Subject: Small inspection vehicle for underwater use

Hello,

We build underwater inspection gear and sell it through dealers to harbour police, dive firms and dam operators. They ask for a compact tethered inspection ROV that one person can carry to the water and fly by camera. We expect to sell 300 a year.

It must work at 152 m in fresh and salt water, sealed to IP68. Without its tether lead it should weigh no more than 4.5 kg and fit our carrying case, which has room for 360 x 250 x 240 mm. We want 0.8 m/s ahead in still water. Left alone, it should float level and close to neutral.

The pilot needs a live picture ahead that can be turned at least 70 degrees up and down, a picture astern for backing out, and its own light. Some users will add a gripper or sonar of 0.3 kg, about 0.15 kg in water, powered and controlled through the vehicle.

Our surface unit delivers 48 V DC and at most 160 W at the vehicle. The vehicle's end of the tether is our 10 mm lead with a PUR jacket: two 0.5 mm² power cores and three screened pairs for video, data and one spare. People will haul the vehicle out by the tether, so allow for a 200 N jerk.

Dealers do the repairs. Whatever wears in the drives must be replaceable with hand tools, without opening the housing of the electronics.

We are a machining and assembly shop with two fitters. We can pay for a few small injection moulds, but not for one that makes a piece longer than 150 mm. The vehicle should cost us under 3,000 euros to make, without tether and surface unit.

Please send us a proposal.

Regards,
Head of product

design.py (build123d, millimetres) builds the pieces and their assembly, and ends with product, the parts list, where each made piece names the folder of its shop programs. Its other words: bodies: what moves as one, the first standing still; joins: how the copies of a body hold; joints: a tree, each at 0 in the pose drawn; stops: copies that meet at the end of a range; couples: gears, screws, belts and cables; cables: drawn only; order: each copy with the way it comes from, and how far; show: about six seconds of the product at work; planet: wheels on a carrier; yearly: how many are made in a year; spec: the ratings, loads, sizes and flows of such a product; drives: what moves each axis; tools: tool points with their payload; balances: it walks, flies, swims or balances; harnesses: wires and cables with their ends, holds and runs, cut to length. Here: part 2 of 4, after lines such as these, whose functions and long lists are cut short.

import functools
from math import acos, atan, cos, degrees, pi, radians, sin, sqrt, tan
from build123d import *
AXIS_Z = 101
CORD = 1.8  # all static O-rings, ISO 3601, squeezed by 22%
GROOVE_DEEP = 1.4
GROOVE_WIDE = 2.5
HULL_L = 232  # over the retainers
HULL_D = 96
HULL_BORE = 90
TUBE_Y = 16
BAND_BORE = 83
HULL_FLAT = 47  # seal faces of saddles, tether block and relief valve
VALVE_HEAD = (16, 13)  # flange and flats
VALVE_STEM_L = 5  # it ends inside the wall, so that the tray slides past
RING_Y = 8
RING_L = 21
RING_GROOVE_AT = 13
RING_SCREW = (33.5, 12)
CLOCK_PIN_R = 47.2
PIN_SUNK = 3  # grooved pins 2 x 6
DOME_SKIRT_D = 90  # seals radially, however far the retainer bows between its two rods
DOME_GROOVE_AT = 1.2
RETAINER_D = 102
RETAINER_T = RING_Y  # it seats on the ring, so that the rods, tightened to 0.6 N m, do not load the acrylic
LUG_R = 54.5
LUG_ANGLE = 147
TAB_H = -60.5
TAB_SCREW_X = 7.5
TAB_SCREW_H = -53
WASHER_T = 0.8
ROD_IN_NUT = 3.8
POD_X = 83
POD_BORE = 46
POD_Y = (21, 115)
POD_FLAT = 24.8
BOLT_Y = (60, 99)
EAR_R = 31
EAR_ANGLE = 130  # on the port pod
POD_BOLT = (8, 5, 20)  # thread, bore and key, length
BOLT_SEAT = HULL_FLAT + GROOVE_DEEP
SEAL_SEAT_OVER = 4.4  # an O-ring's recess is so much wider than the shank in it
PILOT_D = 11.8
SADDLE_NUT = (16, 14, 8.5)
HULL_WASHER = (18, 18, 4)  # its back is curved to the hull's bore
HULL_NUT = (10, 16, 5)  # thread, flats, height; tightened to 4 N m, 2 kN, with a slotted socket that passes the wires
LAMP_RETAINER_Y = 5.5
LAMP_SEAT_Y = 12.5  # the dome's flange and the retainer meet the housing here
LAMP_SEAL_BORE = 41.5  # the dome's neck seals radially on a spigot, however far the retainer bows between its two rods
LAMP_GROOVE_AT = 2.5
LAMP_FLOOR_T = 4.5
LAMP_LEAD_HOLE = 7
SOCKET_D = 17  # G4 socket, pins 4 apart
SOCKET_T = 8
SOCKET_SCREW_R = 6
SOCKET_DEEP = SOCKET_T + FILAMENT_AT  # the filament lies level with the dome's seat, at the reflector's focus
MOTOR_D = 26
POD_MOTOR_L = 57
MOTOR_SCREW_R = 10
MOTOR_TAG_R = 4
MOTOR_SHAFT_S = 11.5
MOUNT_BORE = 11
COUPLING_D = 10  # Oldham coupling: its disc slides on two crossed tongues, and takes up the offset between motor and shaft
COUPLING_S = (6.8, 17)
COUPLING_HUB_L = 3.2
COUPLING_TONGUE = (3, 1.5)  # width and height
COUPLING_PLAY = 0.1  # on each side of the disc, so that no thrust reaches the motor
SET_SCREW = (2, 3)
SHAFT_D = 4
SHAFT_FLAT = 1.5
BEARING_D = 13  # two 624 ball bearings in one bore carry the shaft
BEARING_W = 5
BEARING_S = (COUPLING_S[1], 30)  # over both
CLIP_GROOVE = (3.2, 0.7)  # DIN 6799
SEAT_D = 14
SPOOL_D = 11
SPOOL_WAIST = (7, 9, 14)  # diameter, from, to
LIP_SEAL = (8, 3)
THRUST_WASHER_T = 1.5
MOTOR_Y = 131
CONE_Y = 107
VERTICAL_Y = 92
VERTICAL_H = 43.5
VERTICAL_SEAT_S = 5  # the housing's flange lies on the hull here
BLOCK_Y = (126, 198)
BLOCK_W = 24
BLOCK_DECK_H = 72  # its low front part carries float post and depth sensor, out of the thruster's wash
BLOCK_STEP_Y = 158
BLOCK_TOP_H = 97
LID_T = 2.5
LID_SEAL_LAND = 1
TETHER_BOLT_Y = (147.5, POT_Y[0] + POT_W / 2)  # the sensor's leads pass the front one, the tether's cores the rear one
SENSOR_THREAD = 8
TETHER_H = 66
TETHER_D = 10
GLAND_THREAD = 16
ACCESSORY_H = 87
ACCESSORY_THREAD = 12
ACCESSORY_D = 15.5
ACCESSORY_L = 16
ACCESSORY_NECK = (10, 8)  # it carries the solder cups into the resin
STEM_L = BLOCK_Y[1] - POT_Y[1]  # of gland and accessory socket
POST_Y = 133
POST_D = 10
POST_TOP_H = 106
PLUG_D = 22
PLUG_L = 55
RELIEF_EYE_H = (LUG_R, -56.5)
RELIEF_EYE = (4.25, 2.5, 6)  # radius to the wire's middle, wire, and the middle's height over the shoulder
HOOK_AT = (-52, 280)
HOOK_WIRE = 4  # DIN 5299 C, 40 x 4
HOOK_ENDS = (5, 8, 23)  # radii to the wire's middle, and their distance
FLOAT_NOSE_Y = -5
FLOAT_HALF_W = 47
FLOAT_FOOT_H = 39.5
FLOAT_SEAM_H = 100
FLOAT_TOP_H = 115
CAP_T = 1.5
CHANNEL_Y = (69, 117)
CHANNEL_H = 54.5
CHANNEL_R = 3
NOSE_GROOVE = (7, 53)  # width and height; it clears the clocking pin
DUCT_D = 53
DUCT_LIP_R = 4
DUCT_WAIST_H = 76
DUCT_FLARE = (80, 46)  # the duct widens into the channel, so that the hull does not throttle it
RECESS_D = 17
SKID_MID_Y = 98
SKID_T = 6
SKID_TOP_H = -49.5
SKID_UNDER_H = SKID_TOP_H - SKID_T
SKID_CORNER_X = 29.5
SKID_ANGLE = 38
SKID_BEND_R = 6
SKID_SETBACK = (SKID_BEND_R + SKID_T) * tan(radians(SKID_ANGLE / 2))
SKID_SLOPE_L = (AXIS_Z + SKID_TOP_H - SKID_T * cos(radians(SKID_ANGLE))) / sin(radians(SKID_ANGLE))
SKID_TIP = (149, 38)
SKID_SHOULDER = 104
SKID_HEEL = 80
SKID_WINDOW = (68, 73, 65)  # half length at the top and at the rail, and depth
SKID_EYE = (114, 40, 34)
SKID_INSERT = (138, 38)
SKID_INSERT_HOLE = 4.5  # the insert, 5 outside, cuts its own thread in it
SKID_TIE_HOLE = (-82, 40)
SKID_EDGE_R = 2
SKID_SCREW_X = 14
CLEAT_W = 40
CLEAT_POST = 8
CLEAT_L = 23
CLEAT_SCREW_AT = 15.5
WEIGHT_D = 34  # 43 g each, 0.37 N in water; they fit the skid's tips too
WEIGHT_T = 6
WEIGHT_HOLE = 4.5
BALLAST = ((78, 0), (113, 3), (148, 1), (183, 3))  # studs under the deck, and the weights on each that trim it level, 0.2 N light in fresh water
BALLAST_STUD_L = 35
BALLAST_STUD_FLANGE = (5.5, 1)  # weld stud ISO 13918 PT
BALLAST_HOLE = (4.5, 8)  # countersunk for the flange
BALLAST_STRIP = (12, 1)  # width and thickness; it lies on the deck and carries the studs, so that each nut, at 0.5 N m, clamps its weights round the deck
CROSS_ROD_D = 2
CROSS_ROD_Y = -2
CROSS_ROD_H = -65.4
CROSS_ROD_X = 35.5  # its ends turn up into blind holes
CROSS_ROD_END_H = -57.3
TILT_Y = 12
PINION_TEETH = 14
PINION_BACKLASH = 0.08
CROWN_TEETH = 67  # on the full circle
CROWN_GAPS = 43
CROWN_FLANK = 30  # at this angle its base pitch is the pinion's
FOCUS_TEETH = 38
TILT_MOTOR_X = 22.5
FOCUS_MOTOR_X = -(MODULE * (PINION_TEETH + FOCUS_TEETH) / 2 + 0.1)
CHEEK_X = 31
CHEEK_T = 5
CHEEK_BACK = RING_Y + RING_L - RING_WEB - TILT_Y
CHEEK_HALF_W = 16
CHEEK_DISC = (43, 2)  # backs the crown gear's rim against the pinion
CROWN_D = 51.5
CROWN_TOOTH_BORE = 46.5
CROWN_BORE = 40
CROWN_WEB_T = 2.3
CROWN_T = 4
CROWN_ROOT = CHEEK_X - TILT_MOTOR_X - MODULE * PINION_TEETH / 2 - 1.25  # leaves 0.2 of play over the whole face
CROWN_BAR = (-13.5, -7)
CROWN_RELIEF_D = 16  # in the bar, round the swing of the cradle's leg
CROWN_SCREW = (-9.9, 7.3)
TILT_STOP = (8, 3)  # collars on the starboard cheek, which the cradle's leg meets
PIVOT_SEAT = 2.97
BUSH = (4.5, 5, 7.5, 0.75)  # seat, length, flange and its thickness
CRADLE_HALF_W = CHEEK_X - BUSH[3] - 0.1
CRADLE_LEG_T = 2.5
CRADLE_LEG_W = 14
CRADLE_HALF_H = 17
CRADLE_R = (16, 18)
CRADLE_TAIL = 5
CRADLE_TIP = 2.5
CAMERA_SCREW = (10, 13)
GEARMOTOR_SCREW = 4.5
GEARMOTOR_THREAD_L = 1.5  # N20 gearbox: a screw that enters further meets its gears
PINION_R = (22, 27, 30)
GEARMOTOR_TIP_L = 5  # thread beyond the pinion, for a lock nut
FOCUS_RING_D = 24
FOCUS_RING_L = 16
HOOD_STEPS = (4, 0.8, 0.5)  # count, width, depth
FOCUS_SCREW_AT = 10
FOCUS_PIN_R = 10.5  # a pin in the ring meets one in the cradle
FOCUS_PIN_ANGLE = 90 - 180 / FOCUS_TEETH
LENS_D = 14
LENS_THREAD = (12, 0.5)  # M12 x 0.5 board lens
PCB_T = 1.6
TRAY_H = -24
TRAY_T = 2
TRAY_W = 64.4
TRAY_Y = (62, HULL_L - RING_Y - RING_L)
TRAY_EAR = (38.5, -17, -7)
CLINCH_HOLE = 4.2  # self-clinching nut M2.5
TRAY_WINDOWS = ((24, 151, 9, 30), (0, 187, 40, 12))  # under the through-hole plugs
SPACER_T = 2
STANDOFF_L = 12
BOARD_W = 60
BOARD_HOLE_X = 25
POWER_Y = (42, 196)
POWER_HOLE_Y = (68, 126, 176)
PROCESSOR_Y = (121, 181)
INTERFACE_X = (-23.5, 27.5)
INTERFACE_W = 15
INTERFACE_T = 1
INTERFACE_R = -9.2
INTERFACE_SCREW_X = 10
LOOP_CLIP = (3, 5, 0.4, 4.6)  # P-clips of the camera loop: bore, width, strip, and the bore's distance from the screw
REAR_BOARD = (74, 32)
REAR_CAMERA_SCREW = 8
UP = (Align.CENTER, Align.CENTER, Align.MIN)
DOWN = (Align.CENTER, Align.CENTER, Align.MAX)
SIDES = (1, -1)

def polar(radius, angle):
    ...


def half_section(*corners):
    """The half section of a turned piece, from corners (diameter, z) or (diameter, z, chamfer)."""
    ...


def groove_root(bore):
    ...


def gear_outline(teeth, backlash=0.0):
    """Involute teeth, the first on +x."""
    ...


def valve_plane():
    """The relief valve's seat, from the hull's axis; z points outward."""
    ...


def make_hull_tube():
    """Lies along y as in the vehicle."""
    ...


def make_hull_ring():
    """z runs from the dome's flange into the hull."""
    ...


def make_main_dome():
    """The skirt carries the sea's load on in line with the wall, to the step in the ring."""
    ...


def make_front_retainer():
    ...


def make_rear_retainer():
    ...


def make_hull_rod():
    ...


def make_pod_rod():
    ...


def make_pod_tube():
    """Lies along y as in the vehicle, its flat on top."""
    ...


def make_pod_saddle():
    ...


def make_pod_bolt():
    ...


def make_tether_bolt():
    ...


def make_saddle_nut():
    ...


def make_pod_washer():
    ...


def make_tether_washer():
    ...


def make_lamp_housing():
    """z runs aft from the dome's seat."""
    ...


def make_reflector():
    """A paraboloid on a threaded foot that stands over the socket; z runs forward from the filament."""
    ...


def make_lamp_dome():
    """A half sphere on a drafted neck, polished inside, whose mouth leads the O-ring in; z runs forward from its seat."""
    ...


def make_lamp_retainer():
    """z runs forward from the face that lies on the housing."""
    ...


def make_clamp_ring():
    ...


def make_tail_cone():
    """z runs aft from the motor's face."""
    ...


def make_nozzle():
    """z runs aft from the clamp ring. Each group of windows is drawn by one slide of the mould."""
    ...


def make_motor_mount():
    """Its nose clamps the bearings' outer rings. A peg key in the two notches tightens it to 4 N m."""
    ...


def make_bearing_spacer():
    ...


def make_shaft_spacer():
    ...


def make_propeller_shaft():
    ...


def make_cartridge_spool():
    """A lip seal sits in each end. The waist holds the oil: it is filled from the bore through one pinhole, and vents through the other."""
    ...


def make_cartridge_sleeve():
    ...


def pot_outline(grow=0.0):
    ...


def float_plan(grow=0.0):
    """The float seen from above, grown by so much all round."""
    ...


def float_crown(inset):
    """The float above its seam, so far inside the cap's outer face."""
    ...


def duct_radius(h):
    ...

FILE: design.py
def make_float():
    """Rigid closed-cell polyurethane with a tough skin. Sizes as in the vehicle, from the hull's axis."""
    top = FLOAT_TOP_H - CAP_T - 0.1
    with BuildPart() as body:
        for h in (FLOAT_FOOT_H, FLOAT_SEAM_H):
            with BuildSketch(Plane.XY.offset(h)):
                add(float_plan((h - FLOAT_SEAM_H) * tan(radians(1))))
        loft()
        add(float_crown(CAP_T + 0.1))
        revolve(Pos(0, VERTICAL_Y) * half_section((0, FLOAT_FOOT_H), *[(2 * duct_radius(h), h) for h in (FLOAT_FOOT_H, DUCT_WAIST_H, FLOAT_TOP_H)], (0, FLOAT_TOP_H)),
                Axis((0, VERTICAL_Y, 0), (0, 0, 1)), mode=Mode.SUBTRACT)
        fillet(body.faces().sort_by(Axis.Z)[-1].inner_wires()[0].edges(), DUCT_LIP_R)
        with Locations(Plane.XZ):  # the saddle, and its steps over the front and the rear ring
            Cylinder(HULL_D / 2, 2 * HULL_L, mode=Mode.SUBTRACT)
            with Locations((0, 0, 0), (0, 0, -HULL_L)):
                Cylinder(RETAINER_D / 2 + 0.5, 2 * (TUBE_Y + 1), mode=Mode.SUBTRACT)
        with BuildSketch(Plane.YZ) as channel:  # lets the vertical thruster's wash out
            with Locations((sum(CHANNEL_Y) / 2, FLOAT_FOOT_H)):
                Trapezoid(CHANNEL_Y[1] - CHANNEL_Y[0], CHANNEL_H - FLOAT_FOOT_H, 88, align=(Align.CENTER, Align.MIN))
            fillet(channel.vertices().group_by(Axis.Y)[-1], CHANNEL_R)
        extrude(amount=FLOAT_HALF_W, both=True, mode=Mode.SUBTRACT)
        for width, h, front, rear in ((*NOSE_GROOVE, FLOAT_NOSE_Y - 5, TUBE_Y + 5), (BLOCK_W + 4, BLOCK_DECK_H + 8, BLOCK_Y[0] - 2, BLOCK_STEP_Y + 5),
                                      (BLOCK_W + 5, BLOCK_TOP_H + LID_T + 3, BLOCK_STEP_Y - 3, BLOCK_Y[1] + 8), (ACCESSORY_D + 7, ACCESSORY_H + 9, BLOCK_Y[1], HULL_L)):
            with BuildSketch(Plane.XY.offset(FLOAT_FOOT_H)), Locations((0, (front + rear) / 2)):  # nose groove, rooms of sensor and tether block, way of the lead
                RectangleRounded(width, rear - front, 3)
            extrude(amount=h - FLOAT_FOOT_H, taper=2, mode=Mode.SUBTRACT)
        for h, across, wide in ((CHANNEL_H - 1, *DUCT_FLARE), (DUCT_WAIST_H, DUCT_FLARE[1], DUCT_FLARE[1] - 2)):
            with BuildSketch(Plane.XY.offset(h)), Locations((0, VERTICAL_Y)):
                SlotOverall(across, wide)
        loft(mode=Mode.SUBTRACT)
        revolve(Pos(0, POST_Y) * half_section((0, BLOCK_DECK_H), (POST_D + 1.6, BLOCK_DECK_H), (POST_D + 0.4, POST_TOP_H), (RECESS_D, POST_TOP_H), (RECESS_D + 0.6, FLOAT_TOP_H), (0, FLOAT_TOP_H)),
                Axis((0, POST_Y, 0), (0, 0, 1)), mode=Mode.SUBTRACT)
    return body.part


def make_float_cap():
    with BuildPart() as cap:
        add(float_crown(0))
        add(float_crown(CAP_T), mode=Mode.SUBTRACT)
        for y, radius in ((VERTICAL_Y, DUCT_D / 2 + DUCT_LIP_R - 0.5), (POST_Y, RECESS_D / 2 + 0.3)):
            with Locations((0, y, FLOAT_TOP_H)):
                Cylinder(radius, 3 * CAP_T, mode=Mode.SUBTRACT)
    return cap.part


# ---------------------------------------------------------------- skid


def skid_plane():
    """The port side's upper face: x runs down the slope, y aft from the skid's middle."""
    return Plane((SKID_CORNER_X, SKID_MID_Y, SKID_TOP_H), x_dir=(cos(radians(SKID_ANGLE)), 0, -sin(radians(SKID_ANGLE))), z_dir=(sin(radians(SKID_ANGLE)), 0, cos(radians(SKID_ANGLE))))


def skid_side():
    """One side from the end of the bend down, without its small holes."""
    (tip_y, tip_x), (window_top, window_foot, window_deep), (eye_y, eye_x, eye_d) = SKID_TIP, SKID_WINDOW, SKID_EYE
    with BuildSketch() as side:
        with BuildLine():
            for end in SIDES:
                RadiusArc((SKID_SETBACK, end * SKID_SHOULDER), (tip_x, end * tip_y), end * 170)
                TangentArc((SKID_SLOPE_L, end * SKID_HEEL), (tip_x, end * tip_y), tangent=(0, end))
                Polyline((SKID_SETBACK, end * SKID_SHOULDER), (SKID_SETBACK, end * window_top), (window_deep, end * window_foot))
            Line((SKID_SLOPE_L, -SKID_HEEL), (SKID_SLOPE_L, SKID_HEEL))
            Line((window_deep, -window_foot), (window_deep, window_foot))
        make_face()
        fillet([v for v in side.vertices() if abs(v.X - tip_x) < 0.01], 4)
        fillet([v for v in side.vertices() if abs(v.X - window_deep) < 0.01], 9)
        with Locations((eye_x, eye_y), (eye_x, -eye_y)):
            Circle(eye_d / 2, mode=Mode.SUBTRACT)
    return side.sketch


def skid_side_holes():
    """(down the slope, along, diameter): weight inserts and cable tie."""
    return [(SKID_INSERT[1], end * SKID_INSERT[0], SKID_INSERT_HOLE) for end in SIDES] + [(*SKID_TIE_HOLE[::-1], 4)]


def skid_deck():
    """The flat between the bends, notched in front for tab and cleat, with a tongue at the rear."""
    half, notch = SKID_CORNER_X - SKID_SETBACK, RETAINER_T + CLEAT_POST + 0.3
    with BuildSketch() as deck:
        for width, front, rear in ((2 * half, RETAINER_T + 0.5, SKID_MID_Y + SKID_SHOULDER), (CLEAT_W, SKID_MID_Y + SKID_SHOULDER, HULL_L - notch)):
            with Locations((0, (front + rear) / 2)):
                Rectangle(width, rear - front)
        Rectangle(CLEAT_W + 0.6, 2 * notch, mode=Mode.SUBTRACT)
    return deck.sketch


def skid_screw_places():
    return [(side * SKID_SCREW_X, y) for y in (RETAINER_T + CLEAT_SCREW_AT, HULL_L - RETAINER_T - CLEAT_SCREW_AT) for side in SIDES]


def make_skid():
    """One sheet, bent hot. Sizes as in the vehicle, from the hull's axis."""
    plane, half = skid_plane(), SKID_CORNER_X - SKID_SETBACK
    with BuildPart() as side:
        extrude(skid_side(), SKID_T, dir=(0, 0, -1))
        fillet([e for e in side.edges().group_by(Axis.Z)[-1] if e.center().X > SKID_SETBACK + 0.01], SKID_EDGE_R)
        for x, y, diameter in skid_side_holes():
            with Locations((x, y)):
                Hole(diameter / 2)
    with BuildPart() as run_out:  # where the rounding of the window's edges runs out into the bend
        Cylinder(SKID_EDGE_R + 0.7, SKID_EDGE_R, align=DOWN)
        with Locations((0, 0, -SKID_EDGE_R)):
            Torus(SKID_EDGE_R + 1, SKID_EDGE_R, mode=Mode.SUBTRACT)
    with BuildPart() as skid:
        with BuildSketch(Plane.YZ.offset(half)):
            with Locations(*[(SKID_MID_Y + end * (SKID_WINDOW[0] + SKID_SHOULDER) / 2, SKID_TOP_H - SKID_T / 2) for end in SIDES]):
                Rectangle(SKID_SHOULDER - SKID_WINDOW[0], SKID_T)
        revolve(axis=Axis((half, 0, SKID_UNDER_H - SKID_BEND_R), (0, 1, 0)), revolution_arc=SKID_ANGLE)
        with Locations(plane):
            with Locations(*[(SKID_SETBACK + 0.5, end * (SKID_WINDOW[0] - 1.1)) for end in SIDES]):
                add(run_out.part, mode=Mode.SUBTRACT)
            add(side.part)
        mirror(about=Plane.YZ)
        with BuildSketch(Plane.XY.offset(SKID_TOP_H)):
            add(skid_deck())
            with Locations(*skid_screw_places()):
                Circle(4.5 / 2, mode=Mode.SUBTRACT)
        extrude(amount=-SKID_T)
        with Locations(*[(0, y, SKID_TOP_H) for y, _ in BALLAST]):
            CounterSinkHole(BALLAST_HOLE[0] / 2, BALLAST_HOLE[1] / 2, SKID_T + 1, counter_sink_angle=90)
        with Locations(*[(side * CROSS_ROD_X, CROSS_ROD_Y, CROSS_ROD_END_H) for side in SIDES]):
            Cylinder(CROSS_ROD_D / 2 + 0.1, 2 * SKID_T, align=DOWN, mode=Mode.SUBTRACT)
    return skid.part


def make_cleat():
    """y runs from the retainer's tab toward the middle; heights from the hull's axis."""
    with BuildPart() as cleat:
        with BuildSketch(Plane.YZ):
            Polygon((0, TAB_H), (CLEAT_L, TAB_H), (CLEAT_L, SKID_UNDER_H), (CLEAT_POST, SKID_UNDER_H), (CLEAT_POST, SKID_TOP_H), (0, SKID_TOP_H), align=None)
        extrude(amount=CLEAT_W / 2, both=True)
        with Locations((0, CLEAT_SCREW_AT, TAB_H)), GridLocations(2 * SKID_SCREW_X, 0, 2, 1):
            Hole(2)
        with Locations(*[(side * TAB_SCREW_X, 0, TAB_SCREW_H) for side in SIDES]):
            Cylinder(2, 2 * CLEAT_POST, rotation=(90, 0, 0), mode=Mode.SUBTRACT)
    return cleat.part


def ballast_strip_outline():
    front, rear = BALLAST[0][0], BALLAST[-1][0]
    with BuildSketch() as outline, Locations((0, (front + rear) / 2)):
        RectangleRounded(BALLAST_STRIP[0], rear - front + 20, 3)
    return outline.sketch


def make_ballast_strip():
    with BuildPart() as strip:
        extrude(ballast_strip_outline(), BALLAST_STRIP[1])
    return strip.part


def make_ballast_weight():
    with BuildPart() as weight:
        Cylinder(WEIGHT_D / 2, WEIGHT_T, align=UP)
        Hole(WEIGHT_HOLE / 2)
    return weight.part


def cross_rod_corners():
    """From the hull's axis."""
    return [Vector(side * CROSS_ROD_X, CROSS_ROD_Y, h) for side in SIDES for h in (CROSS_ROD_END_H, CROSS_ROD_H)[::side]]


def make_cross_rod():
    corners = cross_rod_corners()
    with BuildPart() as rod:
        with BuildLine():
            FilletPolyline(*corners, radius=1.5 * CROSS_ROD_D)
        with BuildSketch(Plane(corners[0], z_dir=corners[1] - corners[0])):
            Circle(CROSS_ROD_D / 2)
        sweep()
    return rod.part


# ---------------------------------------------------------------- camera


def cheek_outline():
    with BuildSketch() as outline:
        Polygon((-CHEEK_BACK, -CHEEK_HALF_W), (-4, -CHEEK_HALF_W), (17, 0), (-4, CHEEK_HALF_W), (-CHEEK_BACK, CHEEK_HALF_W), align=None)
        fillet([v for v in outline.vertices() if v.X > -CHEEK_BACK + 1], 9)
    return outline.sketch


def cheek_disc_outline():
    with BuildSketch() as outline:
        Circle(CHEEK_DISC[0] / 2)
        with Locations((-CHEEK_BACK, 0)):
            Rectangle(CROWN_D, CROWN_D, align=(Align.MIN, Align.CENTER), mode=Mode.INTERSECT)
    return outline.sketch


def make_cheek():
    """x points forward from the tilt axis, which is z."""
    with BuildPart() as cheek:
        extrude(cheek_disc_outline(), CHEEK_DISC[1])
        extrude(cheek_outline(), CHEEK_T)
        Hole(BUSH[0] / 2)
        with Locations(*[(CROWN_SCREW[0], side * CROWN_SCREW[1]) for side in SIDES]):
            Hole(1)
        with Locations(*[Plane((-CHEEK_BACK, side * RING_SCREW[1], CHEEK_T / 2), z_dir=(1, 0, 0)) for side in SIDES]):
            Cylinder(1.25, 6, align=UP, mode=Mode.SUBTRACT)
            Cylinder(2.05 / 2, 7.5, align=UP, mode=Mode.SUBTRACT)
    return cheek.part


def crown_outline():
    with BuildSketch() as window:
        Circle(CROWN_BORE / 2)
        with Locations((CROWN_BAR[1], 0)):
            Rectangle(CROWN_D, CROWN_D, align=(Align.MIN, Align.CENTER), mode=Mode.INTERSECT)
        fillet([v for v in window.vertices() if v.X < 0], 3.5)
        Circle(CROWN_RELIEF_D / 2)
    with BuildSketch() as outline:
        Circle(CROWN_D / 2)
        with Locations((CROWN_BAR[0], 0)):
            Rectangle(CROWN_D, 2 * CROWN_D, align=(Align.MIN, Align.CENTER), mode=Mode.INTERSECT)
        add(window.sketch, mode=Mode.SUBTRACT)
    return outline.sketch


def crown_gap_angles():
    return [(k - CROWN_GAPS // 2) * 360 / CROWN_TEETH for k in range(CROWN_GAPS)]


def make_crown_gear():
    """A fixed face gear with straight-flanked radial teeth on top; x points forward."""
    flank = 2 * tan(radians(CROWN_FLANK))
    with BuildPart() as gear:
        extrude(crown_outline(), CROWN_T)
        with Locations((0, 0, CROWN_WEB_T)):
            Cylinder(CROWN_TOOTH_BORE / 2, CROWN_T, align=UP, mode=Mode.SUBTRACT)
        for angle in crown_gap_angles():
            with BuildSketch(Plane((*polar(CROWN_TOOTH_BORE / 2 - 0.5, angle), CROWN_ROOT), x_dir=(*polar(1, angle + 90), 0), z_dir=(*polar(1, angle), 0))):
                Polygon((0, 0), (flank, 2), (-flank, 2), align=None)
            extrude(amount=4, mode=Mode.SUBTRACT)
        with Locations(*[(CROWN_SCREW[0], side * CROWN_SCREW[1], CROWN_WEB_T) for side in SIDES]):
            CounterSinkHole(1.1, 2.25, counter_sink_angle=90)
    return gear.part


def cradle_outline():
    knee, shoulder, leg = CAMERA_SCREW[0] + 4, CRADLE_HALF_W - CRADLE_LEG_T - 3, CRADLE_LEG_W / 2
    port = [(knee, -CRADLE_HALF_H), (shoulder, -leg), (CRADLE_HALF_W, -leg), (CRADLE_HALF_W, leg), (shoulder, leg), (knee, CRADLE_HALF_H)]
    with BuildSketch() as outline:
        Polygon(*port, *[(-x, -y) for x, y in port], align=None)
        fillet([v for v in outline.vertices() if abs(v.X) < CRADLE_HALF_W - 1], 5.5)
    return outline.sketch


def cradle_holes():
    """(x, y, diameter) in the face plate: lens holder, stop pin, camera screws, gearmotor bosses and screws."""
    motors = (TILT_MOTOR_X, FOCUS_MOTOR_X)
    return ([(0, 0, LENS_D + 0.5), (0, -FOCUS_PIN_R, 2)] + [(a * CAMERA_SCREW[0], b * CAMERA_SCREW[1], 2.2) for a in SIDES for b in SIDES]
            + [(x, 0, 4.2) for x in motors] + [(x, side * GEARMOTOR_SCREW, 1.8) for x in motors for side in SIDES])


def cradle_leg():
    """A leg seen along the tilt axis: x up, y forward."""
    half, knee = CRADLE_LEG_W / 2 + 1, CRADLE_LEG_W / 2 + 1 - CRADLE_TIP - CRADLE_TAIL
    return [(-half, knee), (-CRADLE_TIP, -CRADLE_TAIL), (CRADLE_TIP, -CRADLE_TAIL), (half, knee)]


def make_cradle():
    """A face plate on two legs; z points forward from the tilt axis, which is x."""
    with BuildPart() as cradle:
        with BuildSketch(Plane.XY.offset(-CRADLE_TAIL)):
            add(cradle_outline())
        extrude(amount=CRADLE_TAIL + CRADLE_R[1])
        with Locations((0, 0, CRADLE_R[0])):
            Box(2 * (CRADLE_HALF_W - CRADLE_LEG_T), 40, 30, align=DOWN, mode=Mode.SUBTRACT)
        with BuildSketch(Plane.YZ):
            Polygon(*cradle_leg(), (20, 1), (20, 20), (-20, 20), (-20, 1), align=None)
        extrude(amount=CHEEK_X, both=True, mode=Mode.INTERSECT)
        for x, y, diameter in cradle_holes():
            with Locations((x, y, CRADLE_R[0])):
                Cylinder(diameter / 2, 5, align=UP, mode=Mode.SUBTRACT)
        Cylinder(PIVOT_SEAT / 2, 2 * CHEEK_X, rotation=(0, 90, 0), mode=Mode.SUBTRACT)
    return cradle.part


def d_section(diameter):
    """The gearmotor's shaft: 2.5 over the flat."""
    with BuildSketch() as section:
        Circle(diameter / 2)
        with Locations((0, diameter / 2 - 0.5)):
            Rectangle(diameter, diameter, align=(Align.CENTER, Align.MIN), mode=Mode.SUBTRACT)
    return section.sketch


def make_pinion():
    with BuildPart() as pinion:
        extrude(gear_outline(PINION_TEETH, PINION_BACKLASH), PINION_R[1] - PINION_R[0], dir=(0, 0, 1))
        Cylinder(3.25, PINION_R[2] - PINION_R[0], align=UP)
        extrude(d_section(3.04), PINION_R[2] - PINION_R[0], mode=Mode.SUBTRACT)
    return pinion.part


def make_focus_ring():
    """Its mouth is stepped against stray light."""
    count, wide, deep = HOOD_STEPS
    hood = [(LENS_D + 2 * wide * (k + out), FOCUS_RING_L - deep * (count - k)) for k in range(count + 1) for out in (0, 1)][:-1]
    with BuildPart() as ring:
        extrude(gear_outline(FOCUS_TEETH), PINION_R[1] - PINION_R[0], dir=(0, 0, 1))
        revolve(half_section((0, 0), (FOCUS_RING_D, 0), (FOCUS_RING_D, FOCUS_RING_L, 1), (0, FOCUS_RING_L)), Axis.Z)
        revolve(half_section((0, 0), (LENS_D + 0.6, 0), (LENS_D, 0.3), *hood, (0, FOCUS_RING_L)), Axis.Z, mode=Mode.SUBTRACT)
        with Locations((0, 0, FOCUS_SCREW_AT)):
            Cylinder(1.25, FOCUS_RING_D, rotation=(90, 0, 0), align=UP, mode=Mode.SUBTRACT)
        with Locations(polar(FOCUS_PIN_R, FOCUS_PIN_ANGLE)):
            Cylinder(1, PIN_SUNK, align=UP, mode=Mode.SUBTRACT)
    return ring.part


# ---------------------------------------------------------------- boards


def board_holes(rows):
    return [(side * BOARD_HOLE_X, y) for y in rows for side in SIDES]


def make_heat_sink_tray():
    """Sizes as in the vehicle, from the hull's axis. Its edges lie in the hull's band; its flange is screwed to the rear ring."""
    (front, rear), (ear_x, ear_low, ear_top) = TRAY_Y, TRAY_EAR
    with BuildPart() as tray:
        with BuildSketch(Plane.YZ) as bent:
            Polygon((front, TRAY_H - TRAY_T), (rear, TRAY_H - TRAY_T), (rear, ear_top), (rear - TRAY_T, ear_top), (rear - TRAY_T, TRAY_H), (front, TRAY_H), align=None)
            fillet(bent.vertices().sort_by_distance((rear, TRAY_H - TRAY_T))[0], 2 * TRAY_T)
            fillet(bent.vertices().sort_by_distance((rear - TRAY_T, TRAY_H))[0], TRAY_T)
        extrude(amount=TRAY_W / 2, both=True)
        with BuildSketch(Plane.XZ.offset(-rear)), Locations((0, (ear_low + ear_top) / 2)):
            RectangleRounded(2 * ear_x, ear_top - ear_low, 2)
        extrude(amount=TRAY_T)
        with Locations(*[(side * RING_SCREW[0], rear, -RING_SCREW[1]) for side in SIDES]):
            Cylinder(CLINCH_HOLE / 2, 3 * TRAY_T, rotation=(90, 0, 0), mode=Mode.SUBTRACT)
        with BuildSketch(Plane.XY.offset(TRAY_H)):
            with Locations(*board_holes(POWER_HOLE_Y)):
                Circle(1.5)
            for x, y, width, length in TRAY_WINDOWS:
                with Locations((x, y)):
                    RectangleRounded(width, length, 2)
        extrude(amount=-TRAY_T, mode=Mode.SUBTRACT)
    return tray.part


def bare_board(xs, ys, thickness, holes):
    with BuildPart() as board:
        with BuildSketch():
            with Locations((sum(xs) / 2, sum(ys) / 2)):
                Rectangle(xs[1] - xs[0], ys[1] - ys[0])
            for x, y, diameter in holes:
                with Locations((x, y)):
                    Circle(diameter / 2, mode=Mode.SUBTRACT)
        extrude(amount=thickness)
    return board.part


POWER_BOARD = ((-BOARD_W / 2, BOARD_W / 2), POWER_Y, PCB_T, [(x, y, 3.2) for x, y in board_holes(POWER_HOLE_Y)])
PROCESSOR_BOARD = ((-BOARD_W / 2, BOARD_W / 2), PROCESSOR_Y, PCB_T, [(x, y, 3.2) for x, y in board_holes(POWER_HOLE_Y[1:])])
GEARMOTOR_TAGS = [(x, side * 4, 2) for x in (TILT_MOTOR_X, FOCUS_MOTOR_X) for side in SIDES]
INTERFACE_BOARD = (INTERFACE_X, (-INTERFACE_W / 2, INTERFACE_W / 2), INTERFACE_T, [(side * INTERFACE_SCREW_X, 0, 2.2) for side in SIDES])
REAR_LIGHT_BOARD = ((-REAR_BOARD[0] / 2, REAR_BOARD[0] / 2), (-REAR_BOARD[1] / 2, REAR_BOARD[1] / 2), PCB_T,
                    [(side * RING_SCREW[0], RING_SCREW[1], 2.7) for side in SIDES] + [(side * REAR_CAMERA_SCREW, 0, 2.2) for side in SIDES])


def make_power_board():
    return bare_board(*POWER_BOARD)


def make_processor_board():
    return bare_board(*PROCESSOR_BOARD)


def make_interface_board():
    return bare_board(*INTERFACE_BOARD[:3], INTERFACE_BOARD[3] + GEARMOTOR_TAGS)


def make_rear_light_board():
    return bare_board(*REAR_LIGHT_BOARD)


# ---------------------------------------------------------------- bought units


def make_motor(length):
    with BuildPart() as motor:
        revolve(half_section((0, -length), (MOTOR_D, -length, 0.8), (MOTOR_D, 0, 0.3), (MOUNT_BORE - 0.04, 0), (MOUNT_BORE - 0.04, 1.5), (SHAFT_D + 0.06, 1.5), (SHAFT_D + 0.06, -6),
                             (20.4, -6), (20.4, 8 - length), (0, 8 - length)), Axis.Z)
        with PolarLocations(MOTOR_SCREW_R, 3, 60):
            Cylinder(1, 5, align=DOWN, mode=Mode.SUBTRACT)
        with Locations(*[(0, side * MOTOR_TAG_R, -length) for side in SIDES]):
            Box(2, 0.5, 3, align=DOWN)
    return motor.part


def make_rotor(length):
    with BuildPart() as rotor:
        revolve(half_section((0, 8.05 - length), (20, 8.05 - length), (20, -6.05), (SHAFT_D, -6.05), (SHAFT_D, MOTOR_SHAFT_S, 0.3), (0, MOTOR_SHAFT_S)), Axis.Z)
        with Locations((SHAFT_FLAT + 1, 0, 4)):
            Box(2, SHAFT_D, MOTOR_SHAFT_S, align=UP, mode=Mode.SUBTRACT)
    return rotor.part


def make_coupling_hub():
    """Its back is z = 0; its tongue and its set screw lie along x."""
    with BuildPart() as hub:
        Cylinder(COUPLING_D / 2, COUPLING_HUB_L, align=UP)
        with BuildSketch(Plane.XY.offset(COUPLING_HUB_L)):
            Circle(COUPLING_D / 2)
            Rectangle(COUPLING_D + 1, COUPLING_TONGUE[0], mode=Mode.INTERSECT)
        extrude(amount=COUPLING_TONGUE[1])
        Hole(SHAFT_D / 2)
        with Locations((0, 0, COUPLING_HUB_L / 2)):
            Cylinder(SET_SCREW[0] / 2, COUPLING_D, rotation=(0, 90, 0), align=UP, mode=Mode.SUBTRACT)
    return hub.part


def make_coupling_disc():
    low, high = (s + way * (COUPLING_HUB_L + COUPLING_PLAY) for s, way in zip(COUPLING_S, SIDES))
    with BuildPart() as disc:
        revolve(half_section((SHAFT_D + 0.5, low), (COUPLING_D, low), (COUPLING_D, high), (SHAFT_D + 0.5, high)), Axis.Z)
        with Locations(along(low), along(high) * Rotation(0, 0, 90)):
            Box(COUPLING_D + 1, COUPLING_TONGUE[0], 2 * COUPLING_TONGUE[1], mode=Mode.SUBTRACT)
    return disc.part


def make_gearmotor():
    """N20 size; the gearbox's face is z = 0, its screws and tags lie along y."""
    with BuildPart() as motor:
        Box(10, 12, 9, align=DOWN)
        Cylinder(2, 0.8, align=UP)
        with BuildSketch(Plane.XY.offset(-9)):
            Circle(6)
            Rectangle(10, 13, mode=Mode.INTERSECT)
        extrude(amount=-15)
        with Locations((0, 0, -24)):
            Cylinder(2.5, 1, align=DOWN)
            with GridLocations(0, 8, 1, 2):
                Box(1.8, 0.4, 3, align=DOWN)
        revolve(half_section((0, 1), (3.06, 1), (3.06, -1.6), (6.4, -1.6), (6.4, -4.6), (0, -4.6)), Axis.Z, mode=Mode.SUBTRACT)
        with GridLocations(0, 2 * GEARMOTOR_SCREW, 1, 2):
            Cylinder(0.8, GEARMOTOR_THREAD_L, align=DOWN, mode=Mode.SUBTRACT)
    return motor.part


def make_gearmotor_shaft():
    """A shoulder, a 3 mm D seat and an M3 tip."""
    seat, nut = PINION_R[0] - CRADLE_R[0], PINION_R[2] - CRADLE_R[0]
    with BuildPart() as shaft:
        revolve(half_section((0, -4.55), (6, -4.55), (6, -1.65), (3, -1.65), (3, 1), (3.9, 1), (3.9, seat), (0, seat)), Axis.Z)
        with BuildSketch(Plane.XY.offset(seat)):
            add(d_section(3))
        extrude(amount=nut + GEARMOTOR_TIP_L - seat)
    return shaft.part


def make_camera():
    """z points forward from the tilt axis."""
    with BuildPart() as camera:
        with Locations((0, 0, CRADLE_R[0])):
            Box(25, 32, 5, align=DOWN)
            Box(25, 25, CRADLE_R[0] - 2, align=DOWN)
            Box(25, INTERFACE_W, CRADLE_R[0] - INTERFACE_R, align=DOWN)
            Cylinder(LENS_D / 2 + 0.15, 5, align=UP)
            Cylinder(LENS_THREAD[0] / 2, 12, mode=Mode.SUBTRACT)
            with GridLocations(2 * CAMERA_SCREW[0], 2 * CAMERA_SCREW[1], 2, 2):
                Cylinder(1, 4, align=DOWN, mode=Mode.SUBTRACT)
        with Locations(*[(side * INTERFACE_SCREW_X, 0, INTERFACE_R) for side in SIDES]):
            Cylinder(1, 5, align=UP, mode=Mode.SUBTRACT)
    return camera.part


def make_lens():
    """z = 0 is the back of the focus ring."""
    with BuildPart() as lens:
        revolve(half_section((0, -9), (LENS_THREAD[0], -9, 0.4), (LENS_THREAD[0], 1), (LENS_D - 0.05, 1, 0.3), (LENS_D - 0.05, 14, 0.4), (10, 14), (6, 14.7), (0, 15)), Axis.Z)
    return lens.part


def make_rear_camera():
    with BuildPart() as camera:
        Box(22, 22, 8, align=UP)
        revolve(half_section((0, 8), (LENS_D, 8), (LENS_D, 22, 0.5), (9, 22), (0, 23)), Axis.Z)
        with GridLocations(2 * REAR_CAMERA_SCREW, 0, 2, 1):
            Cylinder(1, 5, align=UP, mode=Mode.SUBTRACT)
    return camera.part


def make_lamp_socket():
    with BuildPart() as socket:
        Cylinder(SOCKET_D / 2, SOCKET_T, align=UP)
        with Locations((0, 0, SOCKET_T)):
            with GridLocations(2 * SOCKET_SCREW_R, 0, 2, 1):
                CounterBoreHole(1.2, 2.2, SOCKET_T - 3)
            with GridLocations(0, 4, 1, 2):
                Cylinder(0.35, 7.5, align=DOWN, mode=Mode.SUBTRACT)
    return socket.part


def make_halogen_bulb():
    with BuildPart() as bulb:
        Box(3, 8.5, 7, align=UP)
        revolve(half_section((0, 6), (9, 6, 2), (9, 20, 2.5), (2, 20), (1.5, 22), (0, 22)), Axis.Z)
        with GridLocations(0, 4, 1, 2):
            Cylinder(0.35, 7, align=DOWN)
    return bulb.part


def make_depth_sensor():
    """M8 x 1 stem toward -z, an O-ring seat under the head, the diaphragm in the port on top."""
    with BuildPart() as sensor:
        with BuildSketch():
            RegularPolygon(7.5, 6, major_radius=False)
        extrude(amount=6)
        Cylinder((SENSOR_THREAD + SEAL_SEAT_OVER) / 2, GROOVE_DEEP, align=UP, mode=Mode.SUBTRACT)
        revolve(half_section((0, GROOVE_DEEP), (SENSOR_THREAD, GROOVE_DEEP), (SENSOR_THREAD, -9, 0.6), (0, -9)), Axis.Z)
        with Locations((0, 0, 6)):
            Cylinder(2, 2, align=DOWN, mode=Mode.SUBTRACT)
    return sensor.part


def sealed_head(stem, flange, flats):
    """A hexagon on a round flange, with an O-ring seat round the stem."""
    with BuildPart() as head:
        with BuildSketch():
            RegularPolygon(flats / 2, 6, major_radius=False)
        extrude(amount=6)
        Cylinder(flange / 2, 2.5, align=UP)
        Cylinder((stem + SEAL_SEAT_OVER) / 2, GROOVE_DEEP, align=UP, mode=Mode.SUBTRACT)
    return head.part


def make_relief_valve():
    """M8 x 1 stem toward -z; its sprung poppet, which opens outward, is drawn shut."""
    with BuildPart() as valve:
        add(sealed_head(SENSOR_THREAD, *VALVE_HEAD))
        revolve(half_section((0, -VALVE_STEM_L), (SENSOR_THREAD, -VALVE_STEM_L, 0.6), (SENSOR_THREAD, 2), (0, 2)), Axis.Z)
        with Locations((0, 0, 6)):
            Cylinder(2.5, 3, align=DOWN, mode=Mode.SUBTRACT)
        with Locations((0, 0, -VALVE_STEM_L)):
            Cylinder(1.5, VALVE_STEM_L, align=UP, mode=Mode.SUBTRACT)
    return valve.part


def make_gland():
    # Its cap squeezes a rubber sleeve onto the jacket; they are drawn as one
    with BuildPart() as gland:
        add(sealed_head(GLAND_THREAD, 22.5, 19))
        revolve(half_section((0, -STEM_L), (GLAND_THREAD, -STEM_L, 0.8), (GLAND_THREAD, 7), (19, 7), (19, 20, 2.5), (0, 20)), Axis.Z)
        Hole(TETHER_D / 2)
    return gland.part


def make_accessory_socket():
    neck, cups = ACCESSORY_NECK[0], -STEM_L - ACCESSORY_NECK[1]
    with BuildPart() as socket:
        add(sealed_head(ACCESSORY_THREAD, 19, 16))
        revolve(half_section((0, cups), (neck, cups), (neck, -STEM_L), (ACCESSORY_THREAD, -STEM_L, 0.6), (ACCESSORY_THREAD, 2), (ACCESSORY_D, 2), (ACCESSORY_D, ACCESSORY_L, 0.5),
                             (0, ACCESSORY_L)), Axis.Z)
        with Locations((0, 0, ACCESSORY_L)), PolarLocations(3.5, 4):
            Hole(1.25, 10)
    return socket.part


def make_dummy_plug():
    with BuildPart() as plug:
        revolve(half_section((0, 0), (ACCESSORY_D, 0, 0.5), (ACCESSORY_D, 8), (10, 11), (10, 15, 1), (0, 15)), Axis.Z)
        with PolarLocations(3.5, 4):
            Cylinder(1.25, 9, align=DOWN)
    return plug.part


def make_tether_plug():
    """z runs from the mouth of its locking sleeve to the cable."""
    with BuildPart() as plug:
        revolve(half_section((0, 12), (16, 12), (16, 0), (PLUG_D, 0, 1), (PLUG_D, 24, 1), (17, 24), (17, 38), (TETHER_D + 2, PLUG_L), (0, PLUG_L)), Axis.Z)
        with Locations((0, 0, 12)), PolarLocations(5, 8):
            Cylinder(0.9, 9, align=DOWN)
    return plug.part


def make_lead_grommet():
    with BuildPart() as grommet:
        revolve(half_section((4, -LAMP_FLOOR_T), (LAMP_LEAD_HOLE - 0.1, -LAMP_FLOOR_T, 0.4), (LAMP_LEAD_HOLE - 0.1, 0), (9.5, 0), (9.5, 1.2, 0.4), (4, 1.2, 0.6)), Axis.Z)
    return grommet.part


def make_relief_eye():
    """A shouldered M4 eye bolt; the shank points to -z."""
    radius, wire, middle = RELIEF_EYE
    with BuildPart() as eye:
        revolve(half_section((0, -7), (4, -7, 0.5), (4, 0), (7, 0), (7, 1.2), (4.5, 2.4), (0, 2.4)), Axis.Z)
        with Locations((0, 0, middle)):
            Torus(radius, wire / 2, rotation=(0, 90, 0))
    return eye.part


def make_snap_hook():
    """Lies flat with its gate shut; the cord bears in its narrow end, at the origin."""
    small, big, apart = HOOK_ENDS
    spread = degrees(acos((big - small) / apart))
    with BuildPart() as hook:
        with BuildLine():
            narrow = CenterArc((0, small), small, -90 - spread, 2 * spread)
            wide = CenterArc((0, small + apart), big, spread - 90, 360 - 2 * spread)
            back = Line(narrow @ 1, wide @ 0)
            Line(wide @ 1, narrow @ 0)
        with BuildSketch(Plane(back @ 0, z_dir=back % 0)):
            Circle(HOOK_WIRE / 2)
        sweep()
    return hook.part


def make_loop_clip():
    """Its screw stands on the origin; the wires run along y."""
    bore, width, strip, reach = LOOP_CLIP
    with BuildPart() as clip:
        with BuildSketch(Plane.XZ):
            with Locations((-width / 2, 0)):
                Rectangle(reach + width / 2, 2 * strip, align=Align.MIN)
            with Locations((reach, bore / 2 + strip + 0.1)):
                Circle(bore / 2 + strip)
                Circle(bore / 2, mode=Mode.SUBTRACT)
        extrude(amount=width / 2, both=True)
        Hole(2.7 / 2)
    return clip.part


def make_pad(width, length, thickness, radius):
    with BuildPart() as pad:
        with BuildSketch():
            RectangleRounded(width, length, radius)
        extrude(amount=thickness)
    return pad.part

def make_cable_tie(span, depth, corner):
    """Drawn closed round a section that reaches from x = 0 to span and from z = 0 down; its head is at the origin."""
    with BuildPart() as tie:
        with BuildSketch(Plane.XZ), Locations((span / 2, -depth / 2)):
            RectangleRounded(span + 2, depth + 2, corner + 1)
            RectangleRounded(span, depth, corner, mode=Mode.SUBTRACT)
        extrude(amount=1.25, both=True)
        with Locations((1, 0, 0.3)):
            Box(5, 4.7, 3.6, align=UP)
    return tie.part


# ---------------------------------------------------------------- standard parts


def make_ring(bore, outside, thickness):
    """Washers, spacers, lip seals and bearing rings."""
    with BuildPart() as ring:
        Cylinder(outside / 2, thickness, align=UP)
        Hole(bore / 2)
    return ring.part


def make_bearing_outer_ring():
    with BuildPart() as ring:
        revolve(half_section((10.8, 0), (BEARING_D, 0), (BEARING_D, 5), (10.8, 5), (10.8, 4.7), (7, 4.7), (7, 0.3), (10.8, 0.3)), Axis.Z)
    return ring.part


def make_o_ring(bore):
    with BuildPart() as ring:
        Torus((bore + CORD) / 2, CORD / 2)
    return ring.part


def radial_seal(gap_bore):
    """An O-ring as fitted, in the middle of a radial gap that begins at this diameter."""
    return make_o_ring(gap_bore + GROOVE_DEEP - CORD)


def make_lid_seal():
    """An O-ring as it lies in its oval groove."""
    path = pot_outline(LID_SEAL_LAND + CORD / 2).wire()
    with BuildPart() as ring:
        with BuildSketch(Plane(path @ 0, z_dir=path % 0)):
            Circle(CORD / 2)
        sweep(path=path)
    return ring.part


def socket_screw(section, key, top, deep):
    with BuildPart() as screw:
        revolve(section, Axis.Z)
        with BuildSketch(Plane.XY.offset(top)):
            RegularPolygon(key / 2, 6, major_radius=False)
        extrude(amount=-deep, mode=Mode.SUBTRACT)
    return screw.part


def make_cap_screw(d, length):
    head, key = {1.6: (3, 1.5), 2: (3.8, 1.5), 2.5: (4.5, 2), 3: (5.5, 2.5)}[d]
    return socket_screw(half_section((0, -length), (d, -length, 0.12 * d), (d, 0), (head, 0), (head, d, 0.1 * d), (0, d)), key, d, 0.55 * d)


def make_button_screw(d, length):
    head, high, key = {4: (7.6, 2.2, 2.5), 5: (9.5, 2.75, 3)}[d]
    return socket_screw(half_section((0, -length), (d, -length, 0.12 * d), (d, 0), (head, 0), (head, 0.15 * high), (0.9 * head, 0.4 * high), (0.7 * head, 0.75 * high), (0.42 * head, high), (0, high)), key, high, 0.6 * high)


def make_pan_screw(d, length):
    with BuildPart() as screw:
        revolve(half_section((0, -length), (d, -length, 0.12 * d), (d, 0), (2 * d, 0), (2 * d, 0.78 * d), (0, 0.78 * d)), Axis.Z)
        fillet(screw.edges().sort_by(Axis.Z)[-1], 0.42 * d)
        with BuildSketch(Plane.XZ, Plane.YZ):  # the cross recess
            Polygon((-0.15 * d, 0.25 * d), (0.15 * d, 0.25 * d), (0.55 * d, 0.8 * d), (-0.55 * d, 0.8 * d), align=None)
        extrude(amount=0.12 * d, both=True, mode=Mode.SUBTRACT)
    return screw.part


def make_countersunk_screw(d, length):
    return socket_screw(half_section((0, -length), (d, -length, 0.1 * d), (d, -0.62 * d), (2.24 * d, 0), (0, 0)), 1.3, 0, 0.44 * d)


def make_set_screw(d, length):
    return socket_screw(half_section((0, -length), (d, -length, 0.12 * d), (d, 0), (0, 0)), {2: 0.9, 2.5: 1.3}[d], 0, 1.2)


def make_weld_stud(d, length):
    """Its flange is welded on at z = 0; it points to -z."""
    flange, thick = BALLAST_STUD_FLANGE
    with BuildPart() as stud:
        revolve(half_section((0, -length), (d, -length, 0.4), (d, -thick), (flange, -thick, 0.25), (flange, 0), (0, 0)), Axis.Z)
    return stud.part


def make_nut(d, flats, high):
    with BuildPart() as nut:
        with BuildSketch():
            RegularPolygon(flats / 2, 6, major_radius=False)
        extrude(amount=high)
        revolve(half_section((d, 0), (flats, 0), (1.2 * flats, 0.08 * flats), (1.2 * flats, high - 0.08 * flats), (flats, high), (d, high)), Axis.Z, mode=Mode.INTERSECT)
    return nut.part


def make_lock_nut(d, flats):
    with BuildPart() as nut:
        add(make_nut(d, flats, 0.8 * d))
        revolve(half_section((d, 0.8 * d), (flats - 0.3, 0.8 * d), (flats - 1.1, d + 1), (d, d + 1)), Axis.Z)
    return nut.part


def make_clinch_nut():
    with BuildPart() as nut:
        revolve(half_section((2.5, -0.9), (CLINCH_HOLE, -0.9), (CLINCH_HOLE, 0), (6.3, 0), (6.3, 1.5), (2.5, 1.5)), Axis.Z)
    return nut.part


def make_cap_nut():
    with BuildPart() as nut:
        add(make_nut(4, 7, 3.2))
        Cylinder(3.3, 4.7, align=UP)
        with Locations((0, 0, 4.7)):
            Sphere(3.3, arc_size1=0, align=UP)
        Cylinder(2, 4.8, align=UP, mode=Mode.SUBTRACT)
    return nut.part


def make_standoff(d, flats, stud=0):
    """Tapped right through, or with a stud below."""
    with BuildPart() as standoff:
        with BuildSketch():
            RegularPolygon(flats / 2, 6, major_radius=False, rotation=30)
        extrude(amount=STANDOFF_L)
        if stud:
            Cylinder(d / 2, stud, align=DOWN)
        with Locations((0, 0, STANDOFF_L)):
            Cylinder(d / 2, 2 * d if stud else STANDOFF_L, align=DOWN, mode=Mode.SUBTRACT)
    return standoff.part


def make_dowel(d, length):
    # Also grooved pins and studs, without their ridges
    with BuildPart() as pin:
        Cylinder(d / 2, length, align=UP)
        chamfer(pin.edges().filter_by(GeomType.CIRCLE), 0.1 * d)
    return pin.part


def make_insert(d, length):
    with BuildPart() as insert:
        Cylinder(2.5, length, align=DOWN)
        Hole(d / 2)
    return insert.part


def make_e_clip():
    with BuildPart() as clip:
        with BuildSketch():
            Circle(3.5)
            Circle(CLIP_GROOVE[0] / 2, mode=Mode.SUBTRACT)
            Rectangle(4, 2.8, align=(Align.MIN, Align.CENTER), mode=Mode.SUBTRACT)
        extrude(amount=0.6)
    return clip.part


def make_pivot_bush():
    seat, length, flange, thick = BUSH
    with BuildPart() as bush:
        revolve(half_section((3.04, thick - length), (seat, thick - length, 0.3), (seat, 0), (flange, 0), (flange, thick), (3.04, thick, 0.2)), Axis.Z)
    return bush.part


# ---------------------------------------------------------------- places


def fore(x, y, h=0.0):
    """z forward, y up."""
    return Location(Plane((x, y, AXIS_Z + h), x_dir=(1, 0, 0), z_dir=(0, -1, 0)))


def aft(x, y, h=0.0):
    """z aft, y up."""
    return Location(Plane((x, y, AXIS_Z + h), x_dir=(-1, 0, 0), z_dir=(0, 1, 0)))


def upright(x, y, h=0.0):
    return Location((x, y, AXIS_Z + h))


def abeam(side, x, y):
    """z to port (1) or starboard (-1), x forward."""
    return Location(Plane((side * x, y, AXIS_Z), x_dir=(0, -1, 0), z_dir=(side, 0, 0)))


def along(z):
    return Location((0, 0, z))


OVER = Rotation(180, 0, 0)
HULL = upright(0, 0)
RINGS = (aft(0, RING_Y), fore(0, HULL_L - RING_Y))
LUGS = (polar(LUG_R, LUG_ANGLE), polar(-LUG_R, LUG_ANGLE))
EARS = [(side * (POD_X + x), h) for side in SIDES for x, h in (polar(EAR_R, EAR_ANGLE), polar(-EAR_R, EAR_ANGLE))]
BOLTS = [(side, y) for side in SIDES for y in BOLT_Y]
NUT_SEATS = ([abeam(side, BAND_BORE / 2 - HULL_WASHER[2], y) * Rotation(0, 0, 90) for side, y in BOLTS]
             + [upright(0, y, HULL_BORE / 2 - HULL_WASHER[2]) for y in TETHER_BOLT_Y])
GLAND = aft(0, BLOCK_Y[1], TETHER_H)
SENSOR = upright(0, TETHER_BOLT_Y[0], BLOCK_DECK_H)
VALVE = HULL * Location(valve_plane())
ACCESSORY = aft(0, BLOCK_Y[1], ACCESSORY_H)
LAMPS = [fore(side * POD_X, LAMP_SEAT_Y + SOCKET_DEEP) for side in SIDES]
TRAINS = (aft(POD_X, MOTOR_Y), aft(-POD_X, MOTOR_Y), upright(0, VERTICAL_Y, VERTICAL_H - VERTICAL_SEAT_S))
HUBS = [place * end for place in TRAINS for end in (along(COUPLING_S[0]), along(COUPLING_S[1]) * Rotation(0, 0, 90) * OVER)]
BEARINGS = [place * along(s) for place in TRAINS for s in (BEARING_S[0], BEARING_S[1] - BEARING_W)]
CAMERA = fore(0, TILT_Y)
GEARMOTORS = [CAMERA * Pos(x, 0, CRADLE_R[0]) for x in (TILT_MOTOR_X, FOCUS_MOTOR_X)]
CROWN = abeam(-1, -CHEEK_X, TILT_Y)
TILT_STOPS = [abeam(-1, CHEEK_X, TILT_Y) * Pos(CROWN_SCREW[0], side * CROWN_SCREW[1]) * OVER for side in SIDES]
INTERFACE_SCREWS = [CAMERA * Pos(side * INTERFACE_SCREW_X, 0, INTERFACE_R - INTERFACE_T) * OVER for side in SIDES]
CHEEK_SCREWS = [aft(a * RING_SCREW[0], RING_Y + RING_L, b * RING_SCREW[1]) for a in SIDES for b in SIDES]
CLIPS = [screws[-1] * Rotation(0, 0, 180) for screws in (INTERFACE_SCREWS, CHEEK_SCREWS)]
CLIP_T = 2 * LOOP_CLIP[2]
FOCUS = CAMERA * along(PINION_R[0]) * Rotation(0, 0, 180 / FOCUS_TEETH)
SKID_SIDES = (HULL * Location(skid_plane()), upright(0, 2 * SKID_MID_Y) * Rotation(0, 0, 180) * Location(skid_plane()))
TAB_SCREWS = [way(side * TAB_SCREW_X, y, TAB_SCREW_H) for way, y in ((fore, 0), (aft, HULL_L)) for side in SIDES]
CLEATS = (upright(0, RETAINER_T), upright(0, HULL_L - RETAINER_T) * Rotation(0, 0, 180))
WEIGHTS = [upright(0, y, SKID_UNDER_H - WEIGHT_T * (k + 1)) for y, count in BALLAST for k in range(count)]
STACKS = [upright(0, y, SKID_UNDER_H - WEIGHT_T * count) * OVER for y, count in BALLAST]
BALLAST_Y = sum(y * count for y, count in BALLAST) / len(WEIGHTS)
EYES = [aft(0, HULL_L, h) for h in RELIEF_EYE_H]
HOOK = Location((*HOOK_AT, HOOK_WIRE / 2), (0, 0, 180))
TIE_HEAD = Vector(SKID_EYE[1], -SKID_EYE[0]) + Vector(polar(SKID_EYE[2] / 2 - 0.9, 115))
TIE_WAY = Vector(*SKID_TIE_HOLE[::-1]) - TIE_HEAD

if __name__ == "__main__":
    hull_ring, main_dome, hull_rod, pod_rod = make_hull_ring(), make_main_dome(), make_hull_rod(), make_pod_rod()
    pod_tube, pod_saddle, pod_bolt, pod_washer, saddle_nut = make_pod_tube(), make_pod_saddle(), make_pod_bolt(), make_pod_washer(), make_saddle_nut()
    lamp_housing, reflector, lamp_dome, lamp_retainer = make_lamp_housing(), make_reflector(), make_lamp_dome(), make_lamp_retainer()
    lamp_socket, halogen_bulb, tail_cone, clamp_ring, nozzle = make_lamp_socket(), make_halogen_bulb(), make_tail_cone(), make_clamp_ring(), make_nozzle()
    pod_motor, pod_rotor, motor_mount, propeller_shaft = make_motor(POD_MOTOR_L), make_rotor(POD_MOTOR_L), make_motor_mount(), make_propeller_shaft()
    coupling_hub, coupling_disc, bearing_spacer, shaft_spacer = make_coupling_hub(), make_coupling_disc(), make_bearing_spacer(), make_shaft_spacer()
    spool, sleeve, lip_seal, thrust_washer = make_cartridge_spool(), make_cartridge_sleeve(), make_ring(SHAFT_D, *LIP_SEAL), make_ring(4.2, 9, THRUST_WASHER_T)
    inner_ring, outer_ring, e_clip = make_ring(SHAFT_D, 6.9, BEARING_W), make_bearing_outer_ring(), make_e_clip()
    cheek, pinion, gearmotor, gearmotor_shaft, pivot_bush = make_cheek(), make_pinion(), make_gearmotor(), make_gearmotor_shaft(), make_pivot_bush()
    cleat, ballast_weight, tilt_stop, relief_eye = make_cleat(), make_ballast_weight(), make_ring(2.2, *TILT_STOP), make_relief_eye()
    ballast_stud, ballast_nut, tether_washer, hull_nut = make_weld_stud(4, BALLAST_STUD_L), make_lock_nut(4, 7), make_tether_washer(), make_nut(*HULL_NUT)
    dome_seal, hull_seal, port_seal, lamp_seal = radial_seal(DOME_SKIRT_D), radial_seal(groove_root(HULL_BORE)), make_o_ring(POD_BOLT[0]), radial_seal(groove_root(LAMP_SEAL_BORE))
    pod_seal, cartridge_seal, pilot_seal = radial_seal(groove_root(POD_BORE)), radial_seal(groove_root(SEAT_D)), make_o_ring(PILOT_D)
    seal_oil, loop_clip = make_ring(SPOOL_WAIST[0], SPOOL_D, SPOOL_WAIST[2] - SPOOL_WAIST[1]), make_loop_clip()
    washer, cap_nut, jam_nut, nut_m4, nut_m25 = make_ring(4.3, 9, WASHER_T), make_cap_nut(), make_nut(4, 7, 2), make_nut(4, 7, 3.2), make_nut(2.5, 5, 2)
    m16x3, m2x5, m2x8, m25x6, m25x8, m3x6 = (make_cap_screw(*size) for size in ((1.6, 3), (2, 5), (2, 8), (2.5, 6), (2.5, 8), (3, 6)))
    m4x10, m4x16, crown_screw, set_screw = make_button_screw(4, 10), make_pan_screw(4, 16), make_countersunk_screw(2, 6), make_set_screw(*SET_SCREW)
    clock_pin, pivot_pin, hub_insert, skid_insert = make_dowel(2, 6), make_dowel(3, 8), make_insert(4, 8), make_insert(3, SKID_T)
    spacer, standoff, rear_standoff = make_ring(3.2, 6, SPACER_T), make_standoff(3, 5.5), make_standoff(2.5, 5, 6)
    tether_bolt, lead_grommet, tray_stud, lock_nut, clinch_nut = make_tether_bolt(), make_lead_grommet(), make_dowel(3, 10), make_lock_nut(3, 5.5), make_clinch_nut()

    assembly = Compound(children=[
        HULL * make_hull_tube(),  # Hull tube-1
        *[place * hull_ring for place in RINGS],  # Hull ring
        *[place * Pos(0, CLOCK_PIN_R, TUBE_Y - RING_Y - PIN_SUNK) * clock_pin for place in RINGS],  # Clocking pin
        *[place * along(RING_GROOVE_AT + GROOVE_WIDE / 2) * hull_seal for place in RINGS],  # Hull O-ring
        *[place * along(DOME_GROOVE_AT + GROOVE_WIDE / 2) * dome_seal for place in RINGS],  # Dome O-ring
        *[place * OVER * main_dome for place in RINGS],  # Main dome
        fore(0, RETAINER_T) * make_front_retainer(),  # Front retainer-1
        aft(0, HULL_L - RETAINER_T) * make_rear_retainer(),  # Rear retainer-1
        *[aft(x, -WASHER_T - ROD_IN_NUT, h) * hull_rod for x, h in LUGS],  # Hull rod
        *[fore(x, 0, h) * washer for x, h in LUGS],  # Isolating washer
        *[aft(x, HULL_L, h) * washer for x, h in LUGS],  # Isolating washer
        *[fore(x, LAMP_RETAINER_Y, h) * washer for x, h in EARS],  # Isolating washer
        *[place * washer for place in TAB_SCREWS],  # Isolating washer
        *[fore(x, -WASHER_T, h) * cap_nut for x, h in LUGS],  # Cap nut
        *[aft(x, HULL_L + WASHER_T + 2, h) * cap_nut for x, h in LUGS],  # Cap nut
        *[fore(x, LAMP_RETAINER_Y - WASHER_T, h) * cap_nut for x, h in EARS],  # Cap nut
        *[aft(x, HULL_L + WASHER_T, h) * jam_nut for x, h in LUGS],  # Jam nut

        *[upright(side * POD_X, 0) * Rotation(0, -90 * side, 0) * pod_tube for side in SIDES],  # Pod tube
        *[abeam(side, HULL_FLAT, sum(BOLT_Y) / 2) * pod_saddle for side in SIDES],  # Pod saddle
        *[abeam(side, POD_X - POD_FLAT - GROOVE_DEEP / 2, y) * port_seal for side, y in BOLTS],  # Port O-ring
        SENSOR * along(GROOVE_DEEP / 2) * port_seal,  # Port O-ring-5
        VALVE * along(GROOVE_DEEP / 2) * port_seal,  # Port O-ring-6
        *[abeam(side, HULL_FLAT + GROOVE_DEEP / 2, y) * pilot_seal for side, y in BOLTS],  # Pilot O-ring
        *[upright(0, y, HULL_FLAT + GROOVE_DEEP / 2) * pilot_seal for y in TETHER_BOLT_Y],  # Pilot O-ring
        *[abeam(side, BOLT_SEAT, y) * OVER * pod_bolt for side, y in BOLTS],  # Pod bolt
        *[abeam(side, POD_X - POD_BORE / 2 + SADDLE_NUT[2], y) * Rotation(180, 0, 90) * saddle_nut for side, y in BOLTS],  # Saddle nut
        *[place * pod_washer for place in NUT_SEATS[:4]],  # Pod washer
        *[place * tether_washer for place in NUT_SEATS[4:]],  # Tether washer
        *[place * OVER * hull_nut for place in NUT_SEATS],  # Hull nut

        *[aft(side * POD_X, LAMP_SEAT_Y) * lamp_housing for side in SIDES],  # Lamp housing
        *[aft(side * POD_X, y + GROOVE_WIDE / 2) * pod_seal for y in (POD_Y[0] + 3.5, CONE_Y + 2.5) for side in SIDES],  # Pod O-ring
        *[aft(side * POD_X, LAMP_SEAT_Y - LAMP_GROOVE_AT - GROOVE_WIDE / 2) * lamp_seal for side in SIDES],  # Lamp O-ring
        *[aft(side * POD_X, LAMP_SEAT_Y + SOCKET_DEEP + LAMP_FLOOR_T) * lead_grommet for side in SIDES],  # Lead grommet
        *[fore(side * POD_X, LAMP_SEAT_Y) * reflector for side in SIDES],  # Reflector
        *[place * lamp_socket for place in LAMPS],  # Lamp socket
        *[place * Pos(side * SOCKET_SCREW_R, 0, 3) * m2x8 for place in LAMPS for side in SIDES],  # Socket screw
        *[place * along(SOCKET_T) * halogen_bulb for place in LAMPS],  # Halogen bulb
        *[fore(side * POD_X, LAMP_SEAT_Y) * lamp_dome for side in SIDES],  # Lamp dome
        *[fore(side * POD_X, LAMP_SEAT_Y) * Rotation(0, 0, side * EAR_ANGLE) * lamp_retainer for side in SIDES],  # Lamp retainer
